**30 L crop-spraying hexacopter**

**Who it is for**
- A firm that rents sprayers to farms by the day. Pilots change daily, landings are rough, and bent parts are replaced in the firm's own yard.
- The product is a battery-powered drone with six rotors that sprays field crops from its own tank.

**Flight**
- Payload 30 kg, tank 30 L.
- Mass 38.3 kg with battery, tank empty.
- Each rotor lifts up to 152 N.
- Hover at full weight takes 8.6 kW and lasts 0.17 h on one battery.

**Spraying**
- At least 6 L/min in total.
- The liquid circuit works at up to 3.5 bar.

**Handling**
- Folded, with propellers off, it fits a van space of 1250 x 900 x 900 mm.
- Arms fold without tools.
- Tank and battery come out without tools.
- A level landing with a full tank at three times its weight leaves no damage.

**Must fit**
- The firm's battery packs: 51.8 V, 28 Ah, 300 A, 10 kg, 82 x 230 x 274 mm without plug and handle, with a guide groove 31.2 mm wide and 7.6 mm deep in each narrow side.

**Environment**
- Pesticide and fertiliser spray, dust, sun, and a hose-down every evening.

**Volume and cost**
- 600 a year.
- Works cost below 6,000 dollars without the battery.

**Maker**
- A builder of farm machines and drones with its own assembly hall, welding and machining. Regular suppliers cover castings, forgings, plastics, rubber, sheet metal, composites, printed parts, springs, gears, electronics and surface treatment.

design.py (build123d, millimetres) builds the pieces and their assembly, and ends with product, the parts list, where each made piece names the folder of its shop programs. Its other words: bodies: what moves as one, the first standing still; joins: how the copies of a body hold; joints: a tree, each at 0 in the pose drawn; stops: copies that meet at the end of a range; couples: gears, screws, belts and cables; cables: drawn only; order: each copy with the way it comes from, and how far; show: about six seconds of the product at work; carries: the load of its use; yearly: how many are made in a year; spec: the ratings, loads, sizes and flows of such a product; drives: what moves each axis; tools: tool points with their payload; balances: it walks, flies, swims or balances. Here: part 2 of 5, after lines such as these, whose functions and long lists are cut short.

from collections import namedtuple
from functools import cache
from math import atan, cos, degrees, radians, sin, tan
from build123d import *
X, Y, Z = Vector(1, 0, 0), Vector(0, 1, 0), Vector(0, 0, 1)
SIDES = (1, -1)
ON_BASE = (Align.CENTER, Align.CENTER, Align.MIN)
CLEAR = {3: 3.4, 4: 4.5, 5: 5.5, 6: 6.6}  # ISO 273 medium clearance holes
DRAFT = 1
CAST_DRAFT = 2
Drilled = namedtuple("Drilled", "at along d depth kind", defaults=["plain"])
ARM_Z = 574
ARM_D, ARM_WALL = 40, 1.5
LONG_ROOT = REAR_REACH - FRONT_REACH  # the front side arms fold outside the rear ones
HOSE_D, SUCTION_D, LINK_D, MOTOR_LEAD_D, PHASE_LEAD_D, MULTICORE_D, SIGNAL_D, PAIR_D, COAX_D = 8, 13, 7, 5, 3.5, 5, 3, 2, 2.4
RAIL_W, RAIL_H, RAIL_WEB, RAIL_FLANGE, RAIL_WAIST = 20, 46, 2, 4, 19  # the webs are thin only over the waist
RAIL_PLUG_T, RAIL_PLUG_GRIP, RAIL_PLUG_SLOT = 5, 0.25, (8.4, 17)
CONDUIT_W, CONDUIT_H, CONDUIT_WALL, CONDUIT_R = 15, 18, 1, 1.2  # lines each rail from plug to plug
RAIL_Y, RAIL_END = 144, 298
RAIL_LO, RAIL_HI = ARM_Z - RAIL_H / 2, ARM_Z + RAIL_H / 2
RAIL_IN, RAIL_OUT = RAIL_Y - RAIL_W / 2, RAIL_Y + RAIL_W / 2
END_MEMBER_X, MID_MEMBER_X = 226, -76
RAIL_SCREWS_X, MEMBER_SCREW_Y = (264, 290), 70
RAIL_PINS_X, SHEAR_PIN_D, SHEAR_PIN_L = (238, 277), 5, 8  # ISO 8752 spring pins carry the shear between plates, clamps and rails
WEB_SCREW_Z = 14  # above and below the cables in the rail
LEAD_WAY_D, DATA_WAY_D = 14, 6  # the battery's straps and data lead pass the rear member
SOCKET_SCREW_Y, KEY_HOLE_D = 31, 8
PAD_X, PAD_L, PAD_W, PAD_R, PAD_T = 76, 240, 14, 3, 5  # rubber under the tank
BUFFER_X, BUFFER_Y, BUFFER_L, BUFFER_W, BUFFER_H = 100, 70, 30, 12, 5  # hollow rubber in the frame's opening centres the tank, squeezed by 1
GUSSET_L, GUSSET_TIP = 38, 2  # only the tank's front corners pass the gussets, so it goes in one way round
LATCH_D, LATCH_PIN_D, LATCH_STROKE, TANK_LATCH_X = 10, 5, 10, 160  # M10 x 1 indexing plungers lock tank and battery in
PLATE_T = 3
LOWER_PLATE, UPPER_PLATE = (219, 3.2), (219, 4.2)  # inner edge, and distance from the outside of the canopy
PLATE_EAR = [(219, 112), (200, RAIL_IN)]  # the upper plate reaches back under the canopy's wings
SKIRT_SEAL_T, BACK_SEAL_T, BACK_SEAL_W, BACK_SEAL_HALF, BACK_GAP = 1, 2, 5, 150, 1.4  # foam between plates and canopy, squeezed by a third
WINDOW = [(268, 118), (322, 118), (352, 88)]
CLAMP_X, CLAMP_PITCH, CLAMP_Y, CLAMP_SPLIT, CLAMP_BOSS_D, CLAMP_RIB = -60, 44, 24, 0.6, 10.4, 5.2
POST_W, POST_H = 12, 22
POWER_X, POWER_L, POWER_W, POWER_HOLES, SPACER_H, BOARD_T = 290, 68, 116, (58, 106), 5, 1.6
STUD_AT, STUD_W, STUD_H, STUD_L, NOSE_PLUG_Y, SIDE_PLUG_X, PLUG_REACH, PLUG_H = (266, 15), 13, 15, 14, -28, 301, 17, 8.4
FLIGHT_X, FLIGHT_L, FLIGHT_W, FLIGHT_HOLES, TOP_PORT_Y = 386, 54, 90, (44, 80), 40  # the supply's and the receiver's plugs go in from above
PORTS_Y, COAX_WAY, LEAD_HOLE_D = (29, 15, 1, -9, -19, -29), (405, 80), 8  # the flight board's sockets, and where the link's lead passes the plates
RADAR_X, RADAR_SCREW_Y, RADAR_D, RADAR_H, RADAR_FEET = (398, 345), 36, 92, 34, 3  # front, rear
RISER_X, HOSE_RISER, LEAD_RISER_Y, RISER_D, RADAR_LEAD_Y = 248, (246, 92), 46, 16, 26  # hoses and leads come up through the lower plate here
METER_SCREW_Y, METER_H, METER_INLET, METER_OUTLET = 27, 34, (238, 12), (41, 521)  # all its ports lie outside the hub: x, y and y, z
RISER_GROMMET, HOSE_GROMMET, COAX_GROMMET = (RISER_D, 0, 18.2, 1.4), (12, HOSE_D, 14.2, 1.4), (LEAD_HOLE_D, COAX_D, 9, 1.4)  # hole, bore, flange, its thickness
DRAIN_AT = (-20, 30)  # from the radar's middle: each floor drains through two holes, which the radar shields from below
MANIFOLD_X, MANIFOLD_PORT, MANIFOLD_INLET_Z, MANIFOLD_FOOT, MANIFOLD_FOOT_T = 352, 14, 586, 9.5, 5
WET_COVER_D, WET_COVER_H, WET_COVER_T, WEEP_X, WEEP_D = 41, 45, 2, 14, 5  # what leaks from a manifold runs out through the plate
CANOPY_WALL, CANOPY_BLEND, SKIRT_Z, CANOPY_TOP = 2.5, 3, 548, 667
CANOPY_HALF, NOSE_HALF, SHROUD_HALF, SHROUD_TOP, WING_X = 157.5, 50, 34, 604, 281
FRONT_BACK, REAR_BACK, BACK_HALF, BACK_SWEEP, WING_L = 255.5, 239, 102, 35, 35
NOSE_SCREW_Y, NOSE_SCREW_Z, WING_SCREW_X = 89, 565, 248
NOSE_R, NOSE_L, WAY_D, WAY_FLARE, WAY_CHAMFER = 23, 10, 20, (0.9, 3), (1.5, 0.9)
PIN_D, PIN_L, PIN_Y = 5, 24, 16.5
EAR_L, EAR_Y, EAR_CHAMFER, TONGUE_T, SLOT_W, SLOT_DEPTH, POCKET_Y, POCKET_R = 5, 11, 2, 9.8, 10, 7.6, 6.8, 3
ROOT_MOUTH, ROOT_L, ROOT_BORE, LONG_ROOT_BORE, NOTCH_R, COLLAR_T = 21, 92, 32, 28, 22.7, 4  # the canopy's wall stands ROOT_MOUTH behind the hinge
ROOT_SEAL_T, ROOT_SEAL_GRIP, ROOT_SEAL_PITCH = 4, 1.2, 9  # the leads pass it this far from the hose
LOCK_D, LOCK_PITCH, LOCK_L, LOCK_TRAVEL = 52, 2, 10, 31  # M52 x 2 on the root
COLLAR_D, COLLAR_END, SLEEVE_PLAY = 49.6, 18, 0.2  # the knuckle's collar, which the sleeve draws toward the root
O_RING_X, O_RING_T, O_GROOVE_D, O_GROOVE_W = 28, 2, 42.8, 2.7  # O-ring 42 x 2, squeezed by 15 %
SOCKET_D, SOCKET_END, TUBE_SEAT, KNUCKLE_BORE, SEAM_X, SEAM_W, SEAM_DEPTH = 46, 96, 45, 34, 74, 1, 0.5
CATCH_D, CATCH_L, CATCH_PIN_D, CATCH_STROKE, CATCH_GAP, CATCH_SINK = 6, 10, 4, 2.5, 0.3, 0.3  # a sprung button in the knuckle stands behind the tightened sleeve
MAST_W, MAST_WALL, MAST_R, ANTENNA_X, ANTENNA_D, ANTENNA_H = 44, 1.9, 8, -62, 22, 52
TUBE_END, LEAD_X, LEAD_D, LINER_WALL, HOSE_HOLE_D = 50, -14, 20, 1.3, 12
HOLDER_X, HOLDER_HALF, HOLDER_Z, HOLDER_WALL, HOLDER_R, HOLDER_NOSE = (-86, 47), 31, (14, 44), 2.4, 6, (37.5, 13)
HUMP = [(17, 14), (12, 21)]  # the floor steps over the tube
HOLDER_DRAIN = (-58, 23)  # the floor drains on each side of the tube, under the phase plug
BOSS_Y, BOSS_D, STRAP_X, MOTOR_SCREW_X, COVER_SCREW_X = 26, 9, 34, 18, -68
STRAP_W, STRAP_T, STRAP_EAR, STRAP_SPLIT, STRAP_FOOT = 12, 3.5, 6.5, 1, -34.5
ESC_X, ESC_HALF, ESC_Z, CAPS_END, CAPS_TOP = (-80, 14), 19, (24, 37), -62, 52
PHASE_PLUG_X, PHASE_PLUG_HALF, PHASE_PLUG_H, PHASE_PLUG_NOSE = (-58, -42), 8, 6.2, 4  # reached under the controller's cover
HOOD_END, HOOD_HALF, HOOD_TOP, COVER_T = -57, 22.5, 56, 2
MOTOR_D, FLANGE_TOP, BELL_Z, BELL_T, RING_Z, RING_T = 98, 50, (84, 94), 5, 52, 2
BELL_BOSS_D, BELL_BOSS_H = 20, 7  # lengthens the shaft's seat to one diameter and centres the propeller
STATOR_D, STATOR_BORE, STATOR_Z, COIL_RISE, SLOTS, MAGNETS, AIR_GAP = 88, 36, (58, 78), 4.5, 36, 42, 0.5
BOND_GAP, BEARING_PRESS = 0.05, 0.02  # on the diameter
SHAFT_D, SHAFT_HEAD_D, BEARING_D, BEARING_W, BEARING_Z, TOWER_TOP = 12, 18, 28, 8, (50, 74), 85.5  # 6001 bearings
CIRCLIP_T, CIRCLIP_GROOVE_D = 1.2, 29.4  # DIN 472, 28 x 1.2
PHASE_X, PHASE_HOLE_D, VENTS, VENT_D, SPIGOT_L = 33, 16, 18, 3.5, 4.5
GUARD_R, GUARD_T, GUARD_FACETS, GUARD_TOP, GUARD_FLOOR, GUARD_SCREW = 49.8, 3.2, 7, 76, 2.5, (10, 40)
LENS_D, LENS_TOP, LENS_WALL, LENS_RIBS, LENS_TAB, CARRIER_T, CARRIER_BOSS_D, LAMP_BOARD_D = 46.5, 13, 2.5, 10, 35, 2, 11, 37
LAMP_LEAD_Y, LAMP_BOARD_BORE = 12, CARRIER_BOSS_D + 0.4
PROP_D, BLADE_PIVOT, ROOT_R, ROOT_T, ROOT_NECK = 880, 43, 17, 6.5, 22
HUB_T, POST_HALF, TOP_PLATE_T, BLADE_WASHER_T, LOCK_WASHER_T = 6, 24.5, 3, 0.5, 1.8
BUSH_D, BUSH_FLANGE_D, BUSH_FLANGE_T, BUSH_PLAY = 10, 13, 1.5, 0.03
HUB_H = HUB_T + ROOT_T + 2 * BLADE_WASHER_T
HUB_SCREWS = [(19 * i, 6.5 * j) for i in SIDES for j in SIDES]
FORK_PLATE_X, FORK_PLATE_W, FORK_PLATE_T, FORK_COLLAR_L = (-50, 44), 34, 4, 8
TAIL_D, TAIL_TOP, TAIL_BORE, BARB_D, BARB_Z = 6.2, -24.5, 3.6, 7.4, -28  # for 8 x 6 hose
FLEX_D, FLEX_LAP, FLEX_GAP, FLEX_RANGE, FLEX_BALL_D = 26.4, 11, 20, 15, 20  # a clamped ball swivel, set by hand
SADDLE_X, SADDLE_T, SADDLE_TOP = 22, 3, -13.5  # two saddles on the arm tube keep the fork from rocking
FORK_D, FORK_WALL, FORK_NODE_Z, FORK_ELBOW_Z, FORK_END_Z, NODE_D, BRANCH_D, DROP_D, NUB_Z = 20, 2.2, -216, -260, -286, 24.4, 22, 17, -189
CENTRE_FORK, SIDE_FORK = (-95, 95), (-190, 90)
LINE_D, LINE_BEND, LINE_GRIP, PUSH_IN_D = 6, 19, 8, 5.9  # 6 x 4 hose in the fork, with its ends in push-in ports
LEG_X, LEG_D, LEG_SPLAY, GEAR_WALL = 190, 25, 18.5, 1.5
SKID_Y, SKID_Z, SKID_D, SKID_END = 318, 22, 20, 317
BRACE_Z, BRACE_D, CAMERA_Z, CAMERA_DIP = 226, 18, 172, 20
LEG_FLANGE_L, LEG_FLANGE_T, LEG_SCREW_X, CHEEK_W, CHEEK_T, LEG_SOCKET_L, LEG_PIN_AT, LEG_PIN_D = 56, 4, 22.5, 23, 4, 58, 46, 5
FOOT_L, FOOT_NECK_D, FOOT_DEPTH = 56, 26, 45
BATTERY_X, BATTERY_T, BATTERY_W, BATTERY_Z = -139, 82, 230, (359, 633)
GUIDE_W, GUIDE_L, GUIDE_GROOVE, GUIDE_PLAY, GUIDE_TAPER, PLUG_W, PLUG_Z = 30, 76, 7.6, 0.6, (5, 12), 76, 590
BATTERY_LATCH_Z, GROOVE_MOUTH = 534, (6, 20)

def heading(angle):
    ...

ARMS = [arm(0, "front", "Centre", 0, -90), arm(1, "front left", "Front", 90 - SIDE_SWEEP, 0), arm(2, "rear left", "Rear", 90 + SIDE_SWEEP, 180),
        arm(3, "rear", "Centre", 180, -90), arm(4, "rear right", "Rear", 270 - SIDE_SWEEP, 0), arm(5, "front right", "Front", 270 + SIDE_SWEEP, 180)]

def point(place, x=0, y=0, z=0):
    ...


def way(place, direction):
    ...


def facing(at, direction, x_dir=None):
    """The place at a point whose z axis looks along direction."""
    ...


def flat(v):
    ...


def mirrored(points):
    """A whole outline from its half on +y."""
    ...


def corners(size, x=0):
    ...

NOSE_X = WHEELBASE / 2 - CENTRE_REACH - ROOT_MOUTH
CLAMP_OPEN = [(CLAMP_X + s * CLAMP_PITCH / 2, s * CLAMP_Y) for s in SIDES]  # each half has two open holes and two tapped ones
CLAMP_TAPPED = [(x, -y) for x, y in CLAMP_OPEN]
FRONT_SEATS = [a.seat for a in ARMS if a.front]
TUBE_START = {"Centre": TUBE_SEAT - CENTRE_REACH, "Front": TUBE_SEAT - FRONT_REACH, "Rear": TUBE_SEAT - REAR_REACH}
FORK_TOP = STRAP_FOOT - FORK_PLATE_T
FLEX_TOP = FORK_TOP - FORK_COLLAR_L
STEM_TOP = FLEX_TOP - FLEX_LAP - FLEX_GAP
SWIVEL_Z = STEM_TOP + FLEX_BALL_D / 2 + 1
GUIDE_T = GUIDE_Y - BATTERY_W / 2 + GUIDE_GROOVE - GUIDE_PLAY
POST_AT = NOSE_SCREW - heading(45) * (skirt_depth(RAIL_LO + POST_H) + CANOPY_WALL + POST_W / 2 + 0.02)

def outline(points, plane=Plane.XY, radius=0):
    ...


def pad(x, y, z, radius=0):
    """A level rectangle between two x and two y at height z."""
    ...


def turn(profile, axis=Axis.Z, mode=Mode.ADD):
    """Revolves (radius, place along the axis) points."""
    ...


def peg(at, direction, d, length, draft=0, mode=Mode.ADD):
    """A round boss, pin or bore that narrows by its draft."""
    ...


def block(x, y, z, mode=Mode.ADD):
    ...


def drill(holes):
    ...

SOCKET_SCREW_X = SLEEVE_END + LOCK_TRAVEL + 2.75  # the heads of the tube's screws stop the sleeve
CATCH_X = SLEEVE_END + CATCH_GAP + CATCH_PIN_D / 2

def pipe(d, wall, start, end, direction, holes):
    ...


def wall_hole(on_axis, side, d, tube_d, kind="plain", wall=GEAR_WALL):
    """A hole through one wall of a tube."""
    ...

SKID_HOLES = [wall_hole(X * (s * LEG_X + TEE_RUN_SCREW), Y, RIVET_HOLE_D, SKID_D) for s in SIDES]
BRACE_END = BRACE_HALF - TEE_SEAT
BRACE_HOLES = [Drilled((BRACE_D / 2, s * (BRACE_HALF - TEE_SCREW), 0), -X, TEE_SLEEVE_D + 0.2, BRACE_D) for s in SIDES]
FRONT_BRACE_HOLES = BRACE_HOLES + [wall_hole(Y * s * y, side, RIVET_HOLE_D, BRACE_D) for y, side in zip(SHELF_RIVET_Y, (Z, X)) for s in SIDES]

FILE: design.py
def make_skid():
    return pipe(SKID_D, GEAR_WALL, -SKID_END, SKID_END, X, SKID_HOLES)


def make_front_brace():
    return pipe(BRACE_D, GEAR_WALL, -BRACE_END, BRACE_END, Y, FRONT_BRACE_HOLES)


def make_rear_brace():
    return pipe(BRACE_D, GEAR_WALL, -BRACE_END, BRACE_END, Y, BRACE_HOLES)


FOOT_TIP = FOOT_L - FOOT_DEPTH
FOOT_WIDEST = FOOT_TIP - 4


def make_foot():
    """z = 0 at the end of the skid, which it grips."""
    grip, neck = SKID_D / 2 - 0.4, FOOT_NECK_D / 2
    with BuildPart() as foot:
        turn([(0, 0), (grip, 0), (grip, -FOOT_DEPTH), (neck - 0.4, -FOOT_DEPTH), (neck + 0.4, -19), (SKID_Z - 0.6, 1), (SKID_Z, FOOT_WIDEST), (SKID_Z - 2.5, FOOT_TIP), (0, FOOT_TIP)])
    return foot.part


# ---- Frame

def rail_bore(grow=0):
    """The hollow of the frame's extrusion: its corners are thick enough to be tapped."""
    wide, narrow, waist, high = (v + grow for v in (RAIL_W / 2 - RAIL_WEB, RAIL_W / 2 - RAIL_FLANGE, RAIL_WAIST / 2, RAIL_H / 2 - RAIL_FLANGE))
    return mirrored([(-wide, waist), (-narrow, waist), (-narrow, high), (narrow, high), (narrow, waist), (wide, waist)])


def flange_hole(x, y, side):
    return Drilled((x, y, side * RAIL_H / 2), -Z * side, 4, RAIL_FLANGE, "tap")


RAIL_HOLES = [*(flange_hole(e * LEG_X + s * LEG_SCREW_X, 0, -1) for e in SIDES for s in SIDES),
              *(Drilled((e * x, s * RAIL_W / 2, t * WEB_SCREW_Z), -Y * s, 4, RAIL_FLANGE, "tap") for e in SIDES for s in SIDES for x in (LEG_X, WING_SCREW_X) for t in SIDES),
              Drilled((TANK_LATCH_X, RAIL_W / 2, WEB_SCREW_Z), -Y, LATCH_D, RAIL_W, "tap")]
# What must line up across the frame is drilled after welding, in one jig that has the hub plates' pattern.
RAIL_FRAME_HOLES = [*(flange_hole(e * x, 0, s) for e in SIDES for x in RAIL_SCREWS_X for s in SIDES),
                    *(Drilled((e * x, 0, s * RAIL_H / 2), -Z * s, SHEAR_PIN_D, RAIL_FLANGE) for e in SIDES for x in RAIL_PINS_X for s in SIDES),
                    *(Drilled((BATTERY_X, RAIL_W / 2, s * WEB_SCREW_Z), -Y, CLEAR[4], RAIL_W) for s in SIDES)]
MEMBER_FRAME_HOLES = [flange_hole(s * MEMBER_SCREW_Y, 0, -1) for s in SIDES]
REAR_MEMBER_HOLES = [*(Drilled((s * y, RAIL_W / 2, 0), -Y, d, RAIL_W) for y, d in ((STUD_AT[1], LEAD_WAY_D), (SOCKET_SCREW_Y, CLEAR[4])) for s in SIDES),
                     *(Drilled((s * SOCKET_SCREW_Y, RAIL_W / 2, 0), -Y, KEY_HOLE_D, RAIL_WEB + 1) for s in SIDES),  # the socket's screws clamp the far web only
                     Drilled((0, RAIL_W / 2, 0), -Y, DATA_WAY_D, RAIL_W)]


def beam(half_length, holes):
    with BuildPart() as part:
        with BuildSketch(Plane.YZ):
            Rectangle(RAIL_W, RAIL_H)
            add(outline(rail_bore()), mode=Mode.SUBTRACT)
        extrude(amount=half_length, both=True)
        drill(holes)
    return part.part


def make_rail():
    return beam(RAIL_END, RAIL_HOLES + RAIL_FRAME_HOLES)


def make_front_member():
    return beam(RAIL_IN, MEMBER_FRAME_HOLES)


def make_middle_member():
    return beam(RAIL_IN, [])


def make_rear_member():
    return beam(RAIL_IN, REAR_MEMBER_HOLES + MEMBER_FRAME_HOLES)


CONDUIT_END, CONDUIT_Z = RAIL_END - RAIL_PLUG_T, ARM_Z + (CONDUIT_H - RAIL_WAIST) / 2


def make_rail_conduit():
    """Lies on the ledge in a rail's waist, and keeps leads and hose off the screws and the latch that cross the rail"""
    with BuildPart() as conduit:
        with BuildSketch(Plane.YZ):
            RectangleRounded(CONDUIT_W, CONDUIT_H, CONDUIT_R)
            RectangleRounded(CONDUIT_W - 2 * CONDUIT_WALL, CONDUIT_H - 2 * CONDUIT_WALL, CONDUIT_R - CONDUIT_WALL, mode=Mode.SUBTRACT)
        extrude(amount=CONDUIT_END, both=True)
    return conduit.part


def make_rail_plug():
    """Keeps the leads off the rail's sawn end"""
    with BuildPart() as plug:
        with BuildSketch():
            add(outline(rail_bore(RAIL_PLUG_GRIP)))
            SlotOverall(*RAIL_PLUG_SLOT[::-1], rotation=90, mode=Mode.SUBTRACT)
        extrude(amount=RAIL_PLUG_T)
    return plug.part


def make_tank_pad():
    with BuildPart() as strip:
        extrude(pad((-PAD_L / 2, PAD_L / 2), (-PAD_W / 2, PAD_W / 2), 0, PAD_R), PAD_T)
    return strip.part


def make_tank_buffer():
    """z = 0 on the frame; its round back leads the tank in and out."""
    with BuildPart() as buffer:
        with BuildSketch(Plane.YZ):
            Ellipse(BUFFER_W / 2, BUFFER_H)
            split(bisect_by=Plane.XZ, keep=Keep.BOTTOM)
        extrude(amount=BUFFER_L / 2, both=True)
    return buffer.part


def gusset_blank():
    return outline([(0, 0), (-GUSSET_L, 0), (-GUSSET_L, -GUSSET_TIP), (-GUSSET_TIP, -GUSSET_L), (0, -GUSSET_L)])


def make_gusset():
    return plate(gusset_blank(), PLATE_T)


GUIDE_HOLES = [*(Drilled((0, 0, s * WEB_SCREW_Z), -Y, 4, 12, "blind tap") for s in SIDES), Drilled((0, 0, BATTERY_LATCH_Z - ARM_Z), -Y, LATCH_D, GUIDE_T, "tap")]
GUIDE_SECTION = mirrored([(RAIL_H / 2 - GUIDE_L, GUIDE_W / 2), (RAIL_H / 2 - GUIDE_TAPER[1], GUIDE_W / 2), (RAIL_H / 2, GUIDE_W / 2 - GUIDE_TAPER[0])])  # z, x


def make_battery_guide():
    """Its tapered top leads the groove in the battery's end home, and carries the battery's head"""
    with BuildPart() as guide:
        extrude(outline(GUIDE_SECTION, Plane.ZX), GUIDE_T, dir=-Y)
        drill(GUIDE_HOLES)
    return guide.part


# ---- Hubs

RAIL_SCREWS = [(x, s * RAIL_Y) for x in RAIL_SCREWS_X for s in SIDES]
RAIL_PINS = [(x, s * RAIL_Y) for x in RAIL_PINS_X for s in SIDES]
MEMBER_SCREWS = [(END_MEMBER_X, s * MEMBER_SCREW_Y) for s in SIDES]
POSTS = [(POST_AT.X, s * POST_AT.Y) for s in SIDES]
METER_SCREWS = [(RISER_X, s * METER_SCREW_Y) for s in SIDES]
MANIFOLD_SCREWS = [(MANIFOLD_X + s * MANIFOLD_FOOT, s * MANIFOLD_FOOT) for s in SIDES]
POWER_SCREWS, FLIGHT_SCREWS = corners(POWER_HOLES, POWER_X), corners(FLIGHT_HOLES, FLIGHT_X)


def on_seats(spots, seats=FRONT_SEATS):
    return [flat(point(seat, x, y)) for seat in seats for x, y in spots]


def plate_holes(tapped_spots, pins):
    return [*(Drilled((x, y, PLATE_T), -Z, 3, PLATE_T, "tap") for x, y in tapped_spots), *(Drilled((x, y, PLATE_T), -Z, SHEAR_PIN_D, PLATE_T) for x, y in pins)]


LOWER_PINS, UPPER_PINS = RAIL_PINS + on_seats(CLAMP_OPEN), RAIL_PINS + on_seats(CLAMP_TAPPED)
LOWER_PLATE_HOLES, UPPER_PLATE_HOLES = plate_holes(POWER_SCREWS + MANIFOLD_SCREWS, LOWER_PINS), plate_holes(FLIGHT_SCREWS, UPPER_PINS)
HOSE_RISERS = [(HOSE_RISER[0], s * HOSE_RISER[1]) for s in SIDES]


def hub_outline(inner_edge, gap, ear=()):
    """Follows the inside of the canopy."""
    seat, half, cheek = ARMS[1].seat, SHROUD_HALF - gap, NOSE_X + NOSE_HALF - gap / cos(radians(45))
    tip, course = point(seat, -ROOT_MOUTH - gap - 1, -half), way(seat, X)
    armpit = tip - course * ((tip.X + tip.Y - cheek) / (course.X + course.Y))
    return mirrored([*ear, (ear[-1][0] if ear else inner_edge, CANOPY_HALF - gap), (WING_X + gap / 2, CANOPY_HALF - gap), flat(point(seat, -ROOT_MOUTH - gap - 1, half)), flat(tip), flat(armpit),
                     (NOSE_X - gap - 1, cheek - NOSE_X + gap + 1)])


def cut_holes(spots, d):
    with Locations(*spots):
        Circle(d / 2, mode=Mode.SUBTRACT)


def lower_plate_blank(front):
    """Each hub's floor has only its drains and the holes that are filled."""
    radar = RADAR_X[not front]
    with BuildSketch() as blank:
        add(outline(hub_outline(*LOWER_PLATE), radius=3))
        cut_holes(RAIL_SCREWS + MEMBER_SCREWS + POSTS + on_seats(CLAMP_TAPPED) + [(radar, s * RADAR_SCREW_Y) for s in SIDES], CLEAR[4])
        cut_holes([(radar, RADAR_LEAD_Y)], LEAD_HOLE_D)
        cut_holes([(MANIFOLD_X + WEEP_X, 0), *((radar + DRAIN_AT[0], s * DRAIN_AT[1]) for s in SIDES)], WEEP_D)
        if front:
            cut_holes(on_seats([(CLAMP_X, 0)], FRONT_SEATS[1:2]), CLEAR[4])
            cut_holes([COAX_WAY], LEAD_HOLE_D)
            cut_holes(METER_SCREWS, CLEAR[3])
            cut_holes([(RISER_X, s * LEAD_RISER_Y) for s in SIDES], RISER_D + 0.1)
            cut_holes(HOSE_RISERS, HOSE_GROMMET[0] + 0.1)
    return blank.sketch


def upper_plate_blank():
    with BuildSketch() as blank:
        add(outline(hub_outline(*UPPER_PLATE, PLATE_EAR), radius=3))
        add(outline(mirrored(WINDOW), radius=10), mode=Mode.SUBTRACT)
        cut_holes(RAIL_SCREWS + on_seats([*CLAMP_OPEN, (CLAMP_X, 0)]), CLEAR[4])
        cut_holes([COAX_WAY], LEAD_HOLE_D)
    return blank.sketch


def plate(blank, thickness, holes=()):
    with BuildPart() as part:
        extrude(blank, thickness)
        drill(holes)
    return part.part


def make_lower_plate():
    return plate(lower_plate_blank(True), PLATE_T, LOWER_PLATE_HOLES)


def make_rear_plate():
    return plate(lower_plate_blank(False), PLATE_T, LOWER_PLATE_HOLES)


def make_upper_plate():
    return plate(upper_plate_blank(), PLATE_T, UPPER_PLATE_HOLES)


def make_skirt_seal():
    """Foam tape on the edge of a hub's floor."""
    floor = outline(hub_outline(*LOWER_PLATE), radius=3)
    with BuildPart() as seal:
        with BuildSketch():
            offset(floor, SKIRT_SEAL_T)
            add(floor, mode=Mode.SUBTRACT)
        extrude(amount=PLATE_T)
        split(bisect_by=Plane.YZ.offset(LOWER_PLATE[0] + 4), keep=Keep.TOP)
    return seal.part


def make_back_seal():
    """Foam tape under a canopy's back wall; x = 0 at the outside of that wall."""
    def edge(x):
        return mirrored([(x - (BACK_SEAL_HALF - BACK_HALF) * tan(radians(BACK_SWEEP)), BACK_SEAL_HALF), (x, BACK_HALF)])

    rear, front = (edge((CANOPY_WALL + s * BACK_SEAL_W) / 2) for s in (-1, 1))
    with BuildPart() as seal:
        extrude(outline(rear + front[::-1]), BACK_SEAL_T)
    return seal.part


WET_COVER_HOLES = [Drilled(side * (WET_COVER_D / 2) + Z * (z - RAIL_LO), -side, 8.2, WET_COVER_T + 2) for side, z in ((X, ARM_Z), (Y, ARM_Z), (-Y, ARM_Z), (Y, MANIFOLD_INLET_Z))]


def manifold_cover(holes=WET_COVER_HOLES):
    """Set in sealant over a manifold, so that no hose joint shares a room with the boards."""
    with BuildPart() as cover:
        peg((0, 0, 0), Z, WET_COVER_D, WET_COVER_H, DRAFT)
        fillet(cover.edges().sort_by(Axis.Z)[-1], WET_COVER_T + 1)
        peg((0, 0, 0), Z, WET_COVER_D - 2 * WET_COVER_T, WET_COVER_H - WET_COVER_T, DRAFT, Mode.SUBTRACT)
        drill(holes)
    return cover.part


def make_manifold_cover():
    return manifold_cover()


CLAMP_FACE, CLAMP_TOP = CLAMP_SPLIT / 2, RAIL_H / 2
CLAMP_HOLES = [*(Drilled((x, y, CLAMP_FACE), Z, CLEAR[4], CLAMP_TOP) for x, y in CLAMP_OPEN), *(Drilled((x, y, CLAMP_FACE), Z, 4, 10.5, "blind tap") for x, y in CLAMP_TAPPED),
               Drilled((CLAMP_X, 0, CLAMP_TOP), -Z, CLEAR[4], 4)]
# These are drilled through the plate's holes: in a lower half on the bench, in an upper half once the arm is clamped and the upper plate pinned to the rails.
CLAMP_PIN_HOLES = [Drilled((x, y, CLAMP_TOP), -Z, SHEAR_PIN_D, SHEAR_PIN_L - PLATE_T + 0.5, "blind") for x, y in CLAMP_TAPPED]


def root_clamp(holes=CLAMP_HOLES + CLAMP_PIN_HOLES):
    """Half of the split clamp round a hinge root"""
    height = CLAMP_TOP - CLAMP_FACE
    with BuildPart() as clamp:
        peg((CLAMP_X - CLAMP_PITCH / 2, 0, 0), X, ARM_D + 5, CLAMP_PITCH)
        split(bisect_by=Plane.XY.offset(CLAMP_FACE), keep=Keep.TOP)
        for s in SIDES:
            x = CLAMP_X + s * CLAMP_PITCH / 2
            extrude(pad((x - CLAMP_RIB / 2, x + CLAMP_RIB / 2), (-CLAMP_Y, CLAMP_Y), CLAMP_FACE), height, taper=CAST_DRAFT)
        for x, y in CLAMP_OPEN + CLAMP_TAPPED:
            peg((x, y, CLAMP_FACE), Z, CLAMP_BOSS_D, height, CAST_DRAFT)
        peg((CLAMP_X, 0, CLAMP_FACE), Z, 12, height, CAST_DRAFT)
        peg((0, 0, 0), -X, ARM_D, 2 * ROOT_L, mode=Mode.SUBTRACT)
        drill(holes)
    return clamp.part


def make_root_clamp():
    return root_clamp()


POST_HOLES = [Drilled((0, 0, 0), Z, 4, 8, "blind tap"), Drilled((POST_W / 2, 0, NOSE_SCREW_Z - RAIL_LO), -X, 4, POST_W, "tap")]


def make_canopy_post():
    with BuildPart() as post:
        Box(POST_W, POST_W, POST_H, align=ON_BASE)
        drill(POST_HOLES)
    return post.part


# ---- Fold hinge

PIN_CHORD = 20
ROOT_FLOOR, KNUCKLE_FLOOR = -14, 16  # where the wide bores end
MAST_START, MAST_END = -ROOT_MOUTH - LONG_ROOT + 0.5, -NOSE_L - LOCK_L - 0.5


def pin_hole(d):
    return Drilled((0, PIN_Y, PIN_CHORD), -Z, d, 2 * PIN_CHORD, "ream")


def root_profile(extra):
    """(radius, x) along the outside, from the ears over the lock's thread to the end of the shank."""
    r, end, lead = ARM_D / 2, -ROOT_L - extra, 0.7 * LOCK_PITCH
    return [(NOSE_R - EAR_CHAMFER, EAR_L), (NOSE_R, EAR_L - EAR_CHAMFER), (NOSE_R, -NOSE_L), (LOCK_D / 2 - lead, -NOSE_L), (LOCK_D / 2, -NOSE_L - lead),
            (LOCK_D / 2, -NOSE_L - LOCK_L), (r, -NOSE_L - LOCK_L), (r, end + 1), (r - 1, end)]


def cable_way(floor, toward):
    """(radius, x) from the floor of a wide bore out through the parting face, eased at both mouths."""
    r, (flare, length), (wide, deep) = WAY_D / 2, WAY_FLARE, WAY_CHAMFER
    return [(r + wide, floor), (r, floor + toward * deep), (r, -toward * length), (r + flare, 0), (r + flare, toward * EAR_L)]


def root_bore(extra):
    return LONG_ROOT_BORE if extra else ROOT_BORE


def root_holes(extra):
    """Whichever way the hinge is rolled, a hole looks up for the screw that clocks it."""
    wall = (ARM_D - root_bore(extra)) / 2
    clocking = [wall_hole(X * (CLAMP_X - extra), side, 4, ARM_D, "tap", wall) for side in ((Z, -Z) if extra else (Z, -Z, -Y))]
    return [pin_hole(PIN_D + 0.03), *clocking, *(wall_hole(X * ANTENNA_X, side, 6, ARM_D, "tap", wall) for side in (Z, -Z) if extra)]


def hinge_root(extra):
    end, far, bore = -ROOT_L - extra, 2 * NOSE_R, root_bore(extra) / 2
    with BuildPart() as root:
        turn([*root_profile(extra), (bore, end), (bore, ROOT_FLOOR), *cable_way(ROOT_FLOOR, 1)], Axis.X)
        block((0, EAR_L), (-far, EAR_Y), (-far, far), Mode.SUBTRACT)
        block((-SLOT_DEPTH, EAR_L), (0, far), (-SLOT_W / 2, SLOT_W / 2), Mode.SUBTRACT)
        drill(root_holes(extra))
    return root.part


def make_hinge_root():
    return hinge_root(0)


def make_long_hinge_root():
    return hinge_root(LONG_ROOT)


def root_seal_holes(extra):
    """Toward the pin, along it, and across: the hose, two power leads, the signal lead, and in a long root the antenna's."""
    r = ROOT_SEAL_PITCH
    return [(0, 0, HOSE_D), (0, r, MOTOR_LEAD_D), (0, -r, MOTOR_LEAD_D), (-r, 0, SIGNAL_D), *([(r, 0, COAX_D)] if extra else [])]


def root_seal(extra):
    """Shuts the arm off from the hub; it is threaded on before the leads get their plugs. What gets into the arm leaves by the hose's hole over the fork"""
    with BuildSketch() as blank:
        Circle((root_bore(extra) + ROOT_SEAL_GRIP) / 2)
        for x, y, d in root_seal_holes(extra):
            cut_holes([(x, y)], d)
    return plate(blank.sketch, ROOT_SEAL_T)


def make_root_seal():
    return root_seal(0)


def make_long_root_seal():
    return root_seal(LONG_ROOT)


KNUCKLE_OUTSIDE = [(NOSE_R - EAR_CHAMFER, -EAR_L), (NOSE_R, EAR_CHAMFER - EAR_L), (NOSE_R, NOSE_L), (COLLAR_D / 2, NOSE_L + 2), (COLLAR_D / 2, COLLAR_END),
                   (SOCKET_D / 2, COLLAR_END + (COLLAR_D - SOCKET_D) / 2), (SOCKET_D / 2, SOCKET_END - 1), (SOCKET_D / 2 - 1, SOCKET_END)]
KNUCKLE_GROOVES = [(O_GROOVE_D, O_RING_X, O_GROOVE_W), (SOCKET_D - 2 * SEAM_DEPTH, SEAM_X, SEAM_W)]
KNUCKLE_INSIDE = [(ARM_D / 2 + 0.55, SOCKET_END), (ARM_D / 2 + 0.05, SOCKET_END - 0.5), (ARM_D / 2 + 0.05, TUBE_SEAT), (KNUCKLE_BORE / 2, TUBE_SEAT)]
KNUCKLE_HOLES = [pin_hole(PIN_D + 0.05), *(wall_hole(X * SOCKET_SCREW_X, side, 3, SOCKET_D, "tap", (SOCKET_D - ARM_D) / 2) for side in (Z, -Z))]
CATCH_HOLE = wall_hole(X * CATCH_X, -Y, CATCH_D + 0.03, SOCKET_D, "ream", (SOCKET_D - KNUCKLE_BORE) / 2)


def make_knuckle():
    far = 2 * NOSE_R
    with BuildPart() as knuckle:
        turn([*KNUCKLE_OUTSIDE, *KNUCKLE_INSIDE, (KNUCKLE_BORE / 2, KNUCKLE_FLOOR), *cable_way(KNUCKLE_FLOOR, -1)], Axis.X)
        for d, x, width in KNUCKLE_GROOVES:
            turn([(d / 2, x - width / 2), (SOCKET_D, x - width / 2), (SOCKET_D, x + width / 2), (d / 2, x + width / 2)], Axis.X, Mode.SUBTRACT)
        block((-EAR_L, 0), (-far, EAR_Y), (-far, far), Mode.SUBTRACT)
        for s in SIDES:  # room for the root's ears
            pocket = [(POCKET_Y, s * TONGUE_T / 2), (far, s * TONGUE_T / 2), (far, s * far), (POCKET_Y, s * far)]
            extrude(outline(pocket, Plane.YZ.offset(-EAR_L), POCKET_R), EAR_L + SLOT_DEPTH, dir=X, mode=Mode.SUBTRACT)
        drill([*KNUCKLE_HOLES, CATCH_HOLE])
    return knuckle.part


MAST_HOLES = [Drilled((ANTENNA_X, 0, MAST_W / 2), -Z, CLEAR[6], MAST_WALL + 1)]


def make_antenna_mount():
    with BuildPart() as mount:
        with BuildSketch(Plane.YZ.offset(MAST_START)):
            RectangleRounded(MAST_W, MAST_W, MAST_R)
            RectangleRounded(MAST_W - 2 * MAST_WALL, MAST_W - 2 * MAST_WALL, MAST_R - MAST_WALL, mode=Mode.SUBTRACT)
        extrude(amount=MAST_END - MAST_START)
        drill(MAST_HOLES)
    return mount.part


def tube_holes(kind):
    return [wall_hole(X * LEAD_X, Z, LEAD_D, ARM_D), wall_hole((0, 0, 0), -Z, HOSE_HOLE_D, ARM_D), *(wall_hole(X * s * STRAP_X, -Z, 4.2, ARM_D) for s in SIDES),
            *(wall_hole(X * (TUBE_START[kind] - TUBE_SEAT + SOCKET_SCREW_X), (Y if kind == "Centre" else Z) * s, CLEAR[3], ARM_D) for s in SIDES)]


def arm_tube(kind):
    return pipe(ARM_D, ARM_WALL, TUBE_START[kind], TUBE_END, X, tube_holes(kind))


def make_centre_tube():
    return arm_tube("Centre")


def make_front_tube():
    return arm_tube("Front")


def make_rear_tube():
    return arm_tube("Rear")


# ---- Motor holder

HOLDER_FLOOR = HOLDER_Z[0] + 3
MOTOR_SCREWS, STRAP_SCREWS = corners((2 * MOTOR_SCREW_X, 2 * BOSS_Y)), corners((2 * STRAP_X, 2 * BOSS_Y))
COVER_SCREWS = [(COVER_SCREW_X, s * (BOSS_Y + 0.5)) for s in SIDES]
GUARD_SCREWS = [(GUARD_SCREW[0], s * GUARD_SCREW[1]) for s in SIDES]
HOLDER_HOLES = [*(Drilled((x, y, STRAP_SPLIT), Z, 4, HOLDER_FLOOR - STRAP_SPLIT, "tap") for x, y in STRAP_SCREWS),
                *(Drilled((x, y, HOLDER_Z[1]), -Z, 3, 8, "blind tap") for x, y in COVER_SCREWS)]


def holder_plan(z, inset=0):
    (rear, front), half, slant = HOLDER_X, HOLDER_HALF - inset, 0.6 * inset
    return outline(mirrored([(rear + inset, half), (HOLDER_NOSE[0] - slant, half), (front - inset, HOLDER_NOSE[1] - inset / 4)]), Plane.XY.offset(z), HOLDER_R - inset / 2)


def hump(grow):
    (foot, low), (crown, high) = HUMP
    return outline(mirrored([(low - 1, foot + 0.7 + 1.2 * grow), (high + grow, crown + 0.5 * grow)]), Plane((HOLDER_X[0] - 5, 0, 0), x_dir=Z, z_dir=X))


def motor_holder(holes=HOLDER_HOLES):
    low, top = HOLDER_Z
    lean = (top - low) * tan(radians(DRAFT))
    with BuildPart() as room:
        extrude(holder_plan(top, lean + HOLDER_WALL), HOLDER_FLOOR - top, taper=CAST_DRAFT)
        extrude(hump(3), 200, dir=X, mode=Mode.SUBTRACT)
        for spots, d in ((MOTOR_SCREWS, BOSS_D + 0.6), (COVER_SCREWS, 7.2)):
            for x, y in spots:
                peg((x, y, HOLDER_FLOOR), Z, d, top - HOLDER_FLOOR, 1.5, Mode.SUBTRACT)
    with BuildPart() as holder:
        extrude(holder_plan(low), top - low, taper=DRAFT)
        extrude(hump(0), 200, dir=X, mode=Mode.SUBTRACT)
        for s in SIDES:  # saddles
            extrude(pad((s * STRAP_X - 3, s * STRAP_X + 3), (-BOSS_Y, BOSS_Y), HUMP[1][1] + 0.5), STRAP_SPLIT - HUMP[1][1] - 0.5, taper=CAST_DRAFT)
        add(room.part, mode=Mode.SUBTRACT)
        for x, y in STRAP_SCREWS:
            peg((x, y, low), -Z, BOSS_D - 0.6, low - STRAP_SPLIT, CAST_DRAFT)
        peg((HOLDER_X[0], 0, 0), X, ARM_D, 200, mode=Mode.SUBTRACT)
        peg((LEAD_X, 0, HUMP[1][1] + 4), -Z, LEAD_D, 4, CAST_DRAFT, Mode.SUBTRACT)
        for x, y in MOTOR_SCREWS:
            peg((x, y, top), -Z, CLEAR[4] + 1, top - low, DRAFT, Mode.SUBTRACT)
        for x, y in mirrored([HOLDER_DRAIN]):
            peg((x, y, HOLDER_FLOOR), -Z, WEEP_D, HOLDER_FLOOR - low, CAST_DRAFT, Mode.SUBTRACT)
        drill(holes)
    return holder.part


def make_motor_holder():
    return motor_holder()


STRAP_HEAD = -STRAP_SPLIT - STRAP_EAR
STRAP_HOLES = [*(Drilled((0, s * BOSS_Y, -STRAP_SPLIT), -Z, CLEAR[4], STRAP_EAR) for s in SIDES), Drilled((0, 0, STRAP_FOOT), Z, 4, -STRAP_FOOT - ARM_D / 2 + 0.5, "tap")]


def strap(holes=STRAP_HOLES):
    with BuildPart() as part:
        extrude(pad((-STRAP_W / 2, STRAP_W / 2), (-HOLDER_HALF, HOLDER_HALF), -STRAP_SPLIT), -ARM_D, taper=CAST_DRAFT)
        peg((-STRAP_W, 0, 0), X, ARM_D + 2 * STRAP_T, 2 * STRAP_W, mode=Mode.INTERSECT)
        extrude(pad((-STRAP_W / 2, STRAP_W / 2), (-HOLDER_HALF, HOLDER_HALF), -STRAP_SPLIT, 5), -STRAP_EAR, taper=CAST_DRAFT)
        peg((0, 0, -ARM_D / 2 + 1), -Z, BOSS_D - 0.2, -STRAP_FOOT - ARM_D / 2 + 1, CAST_DRAFT)
        peg((-STRAP_W, 0, 0), X, ARM_D, 2 * STRAP_W, mode=Mode.SUBTRACT)
        drill(holes)
    return part.part


def make_strap():
    return strap()

def hood(inset):
    with BuildPart() as part:
        extrude(pad((HOLDER_X[0] + 1 + inset, HOOD_END - inset), (inset - HOOD_HALF, HOOD_HALF - inset), HOLDER_Z[1], 4 - inset / 2), HOOD_TOP - inset - HOLDER_Z[1], taper=3)
        chamfer(part.edges().group_by(Axis.Z)[-1], 2 - inset / 2)
    return part.part


def make_controller_cover():
    with BuildPart() as cover:
        extrude(holder_plan(HOLDER_Z[1], 0.5), COVER_T, taper=DRAFT)
        peg((0, 0, HOLDER_Z[1]), Z, MOTOR_D + 0.8, COVER_T, mode=Mode.SUBTRACT)
        block((-30, MOTOR_D), (-MOTOR_D, MOTOR_D), (HOLDER_Z[0], HOOD_TOP), Mode.SUBTRACT)
        add(hood(0))
        add(hood(COVER_T), mode=Mode.SUBTRACT)
        for x, y in COVER_SCREWS:
            peg((x, y, HOLDER_Z[1]), Z, CLEAR[3], COVER_T, mode=Mode.SUBTRACT)
    return cover.part


GUARD_Z = HOLDER_Z[1] - GUARD_FLOOR


def make_motor_guard():
    def facets(r):
        return [flat(heading(30 * (k - GUARD_FACETS / 2)) * (r / cos(radians(15)))) for k in range(GUARD_FACETS + 1)]

    with BuildPart() as guard:
        extrude(outline(facets(GUARD_R + GUARD_T), Plane.XY.offset(GUARD_Z)), GUARD_FLOOR, taper=DRAFT)
        extrude(outline(facets(GUARD_R + GUARD_T) + facets(GUARD_R)[::-1], Plane.XY.offset(GUARD_Z)), GUARD_TOP - GUARD_Z, taper=DRAFT)
        extrude(holder_plan(GUARD_Z, -0.1), GUARD_FLOOR, mode=Mode.SUBTRACT)
        for x, y in GUARD_SCREWS:
            peg((x, y, GUARD_Z), Z, CLEAR[3], GUARD_FLOOR, mode=Mode.SUBTRACT)
    return guard.part


# ---- Motor, inside

CIRCLIP_Z = BEARING_Z[1] + BEARING_W
STATOR_SEAT_R, BEARING_SEAT_R = (STATOR_BORE - BOND_GAP) / 2, (BEARING_D - BEARING_PRESS) / 2
BASE_OUTSIDE = [(STATOR_SEAT_R - 0.6, TOWER_TOP), (STATOR_SEAT_R, TOWER_TOP - 1.5), (STATOR_SEAT_R, STATOR_Z[0]), (STATOR_BORE / 2 + 2, STATOR_Z[0]),
                (STATOR_BORE / 2 + 2, FLANGE_TOP), (MOTOR_D / 2 - 0.5, FLANGE_TOP), (MOTOR_D / 2, FLANGE_TOP - 0.5), (MOTOR_D / 2, HOLDER_Z[1])]
BASE_INSIDE = [(BEARING_SEAT_R + 0.5, TOWER_TOP), (BEARING_SEAT_R, TOWER_TOP - 0.5), (BEARING_SEAT_R, BEARING_Z[0]), (BEARING_D / 2 - 2, BEARING_Z[0]), (BEARING_D / 2 - 2, HOLDER_Z[1])]
BASE_HOLES = [Drilled((x, y, HOLDER_Z[1]), Z, d, FLANGE_TOP - HOLDER_Z[1], kind) for spots, d, kind in
              ((MOTOR_SCREWS, 4, "tap"), (GUARD_SCREWS, 3, "tap"), ([(PHASE_X, 0)], PHASE_HOLE_D, "plain")) for x, y in spots]


def make_motor_base():
    with BuildPart() as base:
        turn(BASE_OUTSIDE + BASE_INSIDE[::-1])
        peg((0, 0, CIRCLIP_Z), Z, CIRCLIP_GROOVE_D, CIRCLIP_T + 0.1, mode=Mode.SUBTRACT)
        drill(BASE_HOLES)
    return base.part


BELL_UNDER, BELL_TOP, SPIGOT_R, BOSS_R = BELL_Z[1] - BELL_T, BELL_Z[1] + BELL_BOSS_H, MOTOR_D / 2 - RING_T - BOND_GAP / 2, BELL_BOSS_D / 2 - 0.02
BELL_OUTSIDE = [(SPIGOT_R - 0.4, BELL_Z[0] - SPIGOT_L), (SPIGOT_R, BELL_Z[0] - SPIGOT_L + 0.6), (SPIGOT_R, BELL_Z[0]), (MOTOR_D / 2, BELL_Z[0]), (MOTOR_D / 2, BELL_Z[1] - 1), (MOTOR_D / 2 - 1, BELL_Z[1]),
                (BOSS_R, BELL_Z[1]), (BOSS_R, BELL_TOP - 0.5), (BOSS_R - 0.5, BELL_TOP)]
BELL_INSIDE = [(STATOR_D / 2 + AIR_GAP, BELL_Z[0] - SPIGOT_L), (STATOR_D / 2 + AIR_GAP, BELL_UNDER), (SHAFT_D / 2, BELL_UNDER), (SHAFT_D / 2, BELL_TOP)]
BELL_HOLES = [*(Drilled((-y, x, BELL_Z[1]), -Z, 4, BELL_T, "tap") for x, y in HUB_SCREWS),
              *(Drilled(heading(360 / VENTS * k) * (MOTOR_D / 2) + Z * (BELL_Z[0] + BELL_T / 2), -heading(360 / VENTS * k), VENT_D, 6) for k in range(VENTS))]


def make_bell():
    with BuildPart() as bell:
        turn(BELL_OUTSIDE + BELL_INSIDE[::-1])
        drill(BELL_HOLES)
    return bell.part


SHAFT_END, SHAFT_TOP, SHAFT_SEAT_D = BEARING_Z[0] + 0.4, BELL_TOP + 2.5, SHAFT_D + 0.03
SHAFT_PROFILE = [(SHAFT_D / 2 - 0.5, SHAFT_END), (SHAFT_D / 2, SHAFT_END + 0.8), (SHAFT_D / 2, BELL_UNDER - 1.5), (SHAFT_SEAT_D / 2, BELL_UNDER - 1), (SHAFT_SEAT_D / 2, BELL_TOP),
                 (SHAFT_HEAD_D / 2, BELL_TOP), (SHAFT_HEAD_D / 2, SHAFT_TOP - 0.5), (SHAFT_HEAD_D / 2 - 0.5, SHAFT_TOP)]
SHAFT_HOLE = Drilled((0, 0, SHAFT_END), Z, 5, 11, "blind tap")


def make_motor_shaft():
    """Its head carries the bell's lift."""
    with BuildPart() as shaft:
        turn([(0, SHAFT_END), *SHAFT_PROFILE, (0, SHAFT_TOP)])
        drill([SHAFT_HOLE])
    return shaft.part


BEARING_GAP = BEARING_Z[1] - BEARING_Z[0] - BEARING_W
SPACERS = {"inner": (16, SHAFT_D + 0.1, BEARING_GAP), "outer": (BEARING_D - 0.1, 24, BEARING_GAP), "top": (16, SHAFT_D + 0.1, BELL_UNDER - CIRCLIP_Z)}


def ring(d, bore, length):
    with BuildPart() as part:
        Cylinder(d / 2, length, align=ON_BASE)
        if bore:
            Cylinder(bore / 2, length, align=ON_BASE, mode=Mode.SUBTRACT)
    return part.part


def make_inner_spacer():
    return ring(*SPACERS["inner"])


def make_outer_spacer():
    return ring(*SPACERS["outer"])


def make_top_spacer():
    return ring(*SPACERS["top"])


def make_stator():
    low, high = STATOR_Z
    with BuildPart() as stator:
        with BuildSketch(Plane.XY.offset(low)):
            Circle(STATOR_D / 2)
            Circle(STATOR_BORE / 2, mode=Mode.SUBTRACT)
            with PolarLocations(STATOR_D / 2, SLOTS, 180 / SLOTS):
                Rectangle(6, 1.8, mode=Mode.SUBTRACT)
        extrude(amount=high - low)
        with BuildSketch(Plane.XY.offset(low - COIL_RISE)):
            with PolarLocations(34, SLOTS):
                Rectangle(13, 4.4)
        extrude(amount=high - low + 2 * COIL_RISE)
    return stator.part


def make_magnet_ring():
    inner = MOTOR_D / 2 - RING_T
    with BuildPart() as rotor:
        turn([(inner, RING_Z), (MOTOR_D / 2, RING_Z), (MOTOR_D / 2, BELL_Z[0]), (inner, BELL_Z[0])])
        with BuildSketch(Plane.XY.offset(STATOR_Z[0] - 1)):
            with PolarLocations(STATOR_D / 2 + AIR_GAP, MAGNETS):
                Rectangle(3, 5.4, align=(Align.MIN, Align.CENTER))
        extrude(amount=STATOR_Z[1] - STATOR_Z[0] + 2)
    return rotor.part


def make_circlip():
    with BuildPart() as clip:
        add(ring(CIRCLIP_GROOVE_D, 24.2, CIRCLIP_T))
        block((0, BEARING_D), (-3, 3), (0, CIRCLIP_T), Mode.SUBTRACT)
    return clip.part


def make_speed_controller():
    with BuildPart() as esc:
        extrude(pad(ESC_X, (-ESC_HALF, ESC_HALF), ESC_Z[0], 3), ESC_Z[1] - ESC_Z[0])
        for y in (-11.5, 0, 11.5):
            peg(((ESC_X[0] + CAPS_END) / 2, y, ESC_Z[1]), Z, 11, CAPS_TOP - ESC_Z[1])
        face, low = PHASE_PLUG_X[0], ESC_Z[1]
        block((face - PHASE_PLUG_NOSE - 2, face), (-PHASE_PLUG_HALF, PHASE_PLUG_HALF), (low, low + PHASE_PLUG_H))
        plug_nose(Mode.SUBTRACT)
    return esc.part


def plug_nose(mode=Mode.ADD):
    """One corner is cut off, so the plug goes in one way round."""
    half, low, top = PHASE_PLUG_HALF - 1 + 0.02 * (mode == Mode.ADD), ESC_Z[1] + 1, ESC_Z[1] + PHASE_PLUG_H - 1
    extrude(outline([(-half, low), (half, low), (half, top - 1.5), (half - 1.5, top), (-half, top)], Plane.YZ.offset(PHASE_PLUG_X[0])), PHASE_PLUG_NOSE, dir=-X, mode=mode)


def make_phase_plug():
    with BuildPart() as plug:
        block(PHASE_PLUG_X, (-PHASE_PLUG_HALF, PHASE_PLUG_HALF), (ESC_Z[1], ESC_Z[1] + PHASE_PLUG_H))
        plug_nose()
    return plug.part


# ---- Propeller hub

PIVOTS, BUSH_POCKET = [(s * BLADE_PIVOT, 0) for s in SIDES], (BUSH_FLANGE_D + 0.4, BUSH_FLANGE_T + 0.2)
HUB_SEATS = [Drilled((x, y, HUB_T), -Z, BUSH_D, HUB_T, "ream") for x, y in PIVOTS]
TOP_PLATE_HOLES = [Drilled((x, y, TOP_PLATE_T), -Z, BUSH_D, TOP_PLATE_T, "ream") for x, y in PIVOTS]
HUB_OPEN = [Drilled((x, y, HUB_H), -Z, CLEAR[4], HUB_H) for x, y in HUB_SCREWS]
HUB_BORE = Drilled((0, 0, HUB_H), -Z, BELL_BOSS_D, HUB_H, "ream")


def make_propeller_hub():
    with BuildPart() as hub:
        with BuildSketch():
            SlotCenterToCenter(2 * BLADE_PIVOT, 2 * ROOT_R)
        extrude(amount=HUB_T)
        Box(2 * POST_HALF, 2 * ROOT_R, HUB_H, align=ON_BASE)  # its corners stop the folding blades
        drill([*HUB_SEATS, *HUB_OPEN, HUB_BORE, *(Drilled((x, y, 0), Z, *BUSH_POCKET) for x, y in PIVOTS)])
    return hub.part


def top_plate_blank():
    with BuildSketch() as blank:
        SlotCenterToCenter(2 * BLADE_PIVOT, 2 * ROOT_R)
        cut_holes(HUB_SCREWS, CLEAR[4])
        SlotOverall(22, 12, mode=Mode.SUBTRACT)
    return blank.sketch


def make_top_plate():
    return plate(top_plate_blank(), TOP_PLATE_T, TOP_PLATE_HOLES)


BUSH_FOOT, BUSH_TOP, BUSH_R = BUSH_POCKET[1] - BUSH_FLANGE_T, HUB_H + TOP_PLATE_T - 0.5, (BUSH_D - BUSH_PLAY) / 2
BUSH_OUTSIDE = [(BUSH_R - 0.4, BUSH_TOP), (BUSH_R, BUSH_TOP - 0.4), (BUSH_R, BUSH_POCKET[1]), (BUSH_FLANGE_D / 2, BUSH_POCKET[1]), (BUSH_FLANGE_D / 2, BUSH_FOOT)]


def make_blade_bush():
    """Carries the blade's 2.3 kN pull in double shear; it ends under the top plate's face, so the screw in it sets the blade's friction."""
    with BuildPart() as bush:
        turn([(3, BUSH_TOP), *BUSH_OUTSIDE, (3, BUSH_FOOT)])
    return bush.part


# ---- Ring light: z = 0 at the end of the arm tube, x down

LENS_RIM, LENS_UNDER, LAMP_BOARD_TOP = -2, LENS_TOP - LENS_WALL, CARRIER_T + BOARD_T
CARRIER_OUTSIDE = [(CARRIER_BOSS_D / 2 - 0.5, LENS_TOP - 0.1), (CARRIER_BOSS_D / 2, LENS_TOP - 0.6), (CARRIER_BOSS_D / 2, CARRIER_T), (ARM_D / 2, CARRIER_T), (ARM_D / 2, 0),
                   (ARM_D / 2 - ARM_WALL - 0.05, 0), (ARM_D / 2 - ARM_WALL - 0.05, -5.5), (ARM_D / 2 - ARM_WALL - 0.55, -6)]
CARRIER_RECESS_D, CARRIER_WEB = 32, -1
CARRIER_HOLES = [Drilled((0, 0, LENS_TOP - 0.1), -Z, 6, LENS_TOP - 0.1 - CARRIER_WEB, "tap"), Drilled((0, LAMP_LEAD_Y, CARRIER_T), -Z, 7, CARRIER_T - CARRIER_WEB)]


def make_lamp_carrier():
    """Plugs the tube and cools the lamps"""
    with BuildPart() as carrier:
        turn([(0, LENS_TOP - 0.1), *CARRIER_OUTSIDE, (CARRIER_RECESS_D / 2, -6), (CARRIER_RECESS_D / 2, CARRIER_WEB), (0, CARRIER_WEB)])
        drill(CARRIER_HOLES)
    return carrier.part


def make_lamp_board():
    return ring(LAMP_BOARD_D, LAMP_BOARD_BORE, BOARD_T)


def lens_room():
    with BuildPart() as room:
        boss = CARRIER_BOSS_D / 2
        turn([(0, LENS_RIM), (ARM_D / 2 + 0.3, LENS_RIM), (ARM_D / 2 + 0.1, CARRIER_T + 4), (ARM_D / 2 - 3, LENS_UNDER), (boss + 2, LENS_UNDER), (boss + 1.7, LAMP_BOARD_TOP), (0, LAMP_BOARD_TOP)])
    return room.part


def lens():
    r, boss = LENS_D / 2, CARRIER_BOSS_D / 2
    with BuildPart() as cup:
        turn([(0, LENS_RIM), (r, LENS_RIM), (r - 0.4, LENS_TOP - 6), (r - 4.5, LENS_TOP), (0, LENS_TOP)])
        for k in range(LENS_RIBS):
            extrude(pad((r - 2, r + 2), (-3.6, 3.6), LENS_RIM, 1).rotate(Axis.Z, 360 / LENS_RIBS * (k + 0.5)), LENS_TOP - 3, taper=3)
        extrude(pad((r - 2, LENS_TAB), (-7, 7), LENS_RIM, 2), 4.5, taper=3)
        add(lens_room(), mode=Mode.SUBTRACT)
        peg((0, 0, LENS_TOP), -Z, 2 * boss + 0.5, LENS_TOP, DRAFT / 2 + 0.1, Mode.SUBTRACT)
    return cup.part


def make_red_lens():
    return lens()


def make_green_lens():
    return lens()


# ---- Nozzle forks

def make_fork_mount():
    with BuildPart() as mount:
        extrude(pad(FORK_PLATE_X, (-FORK_PLATE_W / 2, FORK_PLATE_W / 2), STRAP_FOOT, 6), -FORK_PLATE_T, taper=DRAFT)
        peg(Z * FORK_TOP, -Z, FORK_D + 4, FORK_COLLAR_L, DRAFT)
        peg(Z * FLEX_TOP, -Z, FORK_D, FLEX_LAP, DRAFT / 2 + 0.02)
        gusset = [(-28, FORK_TOP), (28, FORK_TOP), (FORK_D / 2, FLEX_TOP + 0.5), (-FORK_D / 2, FLEX_TOP + 0.5)]
        extrude(outline(gusset, Plane.XZ), 1, both=True)
        for s in SIDES:
            extrude(pad((s * SADDLE_X - SADDLE_T / 2, s * SADDLE_X + SADDLE_T / 2), (-FORK_PLATE_W / 2, FORK_PLATE_W / 2), STRAP_FOOT), SADDLE_TOP - STRAP_FOOT, taper=DRAFT)
        peg(X * FORK_PLATE_X[0], X, ARM_D, 2 * ARM_D, mode=Mode.SUBTRACT)
        turn([(0, STRAP_FOOT), (TAIL_D / 2, STRAP_FOOT), (TAIL_D / 2, BARB_Z), (BARB_D / 2, BARB_Z), (TAIL_D / 2 - 0.1, TAIL_TOP), (0, TAIL_TOP)])
        peg(Z * (FLEX_TOP - FLEX_LAP), Z, FORK_D - 2 * FORK_WALL + 0.4, FORK_COLLAR_L + FLEX_LAP, DRAFT, Mode.SUBTRACT)
        peg(Z * FORK_TOP, Z, TAIL_BORE + 0.4, TAIL_TOP - FORK_TOP, DRAFT, Mode.SUBTRACT)
        for s in SIDES:
            peg((s * STRAP_X, 0, FORK_TOP), Z, CLEAR[4], FORK_PLATE_T, mode=Mode.SUBTRACT)
    return mount.part


def make_flex_joint():
    """The swivel's socket, which grips the ball."""
    with BuildPart() as joint:
        peg(Z * FLEX_TOP, -Z, FLEX_D, FLEX_TOP - SWIVEL_Z + 4)
        peg(Z * FLEX_TOP, -Z, FORK_D + BOND_GAP, FLEX_LAP, mode=Mode.SUBTRACT)
        with Locations(Z * SWIVEL_Z):
            Sphere(FLEX_BALL_D / 2 + 0.02, mode=Mode.SUBTRACT)
    return joint.part


def make_flex_ball():
    r, end = FORK_D / 2 + 2, STEM_TOP - FLEX_LAP
    with BuildPart() as ball:
        with Locations(Z * SWIVEL_Z):
            Sphere(FLEX_BALL_D / 2)
        turn([(0, STEM_TOP + 3), (r - 1, STEM_TOP + 3), (r, STEM_TOP + 2), (r, end), (0, end)])
        peg(Z * end, Z, FORK_D + BOND_GAP, FLEX_LAP, mode=Mode.SUBTRACT)
        peg(Z * end, Z, PUSH_IN_D, FLEX_TOP - end, mode=Mode.SUBTRACT)
    return ball.part


def fork_body(nozzles, inset):
    """The outside of a fork, or with inset the room in it."""
    node = Z * FORK_NODE_Z
    with BuildPart() as fork:
        peg(node, Z, FORK_D - 2 * inset, STEM_TOP - FORK_NODE_Z + inset)
        with Locations(facing(node, Y, X)):
            Sphere(NODE_D / 2 - inset)
        for x in nozzles:
            elbow = Vector(x, 0, FORK_ELBOW_Z)
            peg(node, elbow - node, BRANCH_D - 2 * inset, (elbow - node).length)
            with Locations(facing(elbow, Y, X)):
                Sphere(BRANCH_D / 2 + 0.7 - inset)
            peg(elbow, -Z, DROP_D - 2 * inset, FORK_ELBOW_Z - FORK_END_Z + inset)
            if not inset:
                peg(elbow, Z, 7, BRANCH_D / 2 + 5)
        if not inset:
            peg(node, -Z, 7, NODE_D / 2 + 4)
        if not inset and nozzles == SIDE_FORK:
            peg(Z * NUB_Z, -X, 8, FORK_D / 2 + 9)
    return fork.part
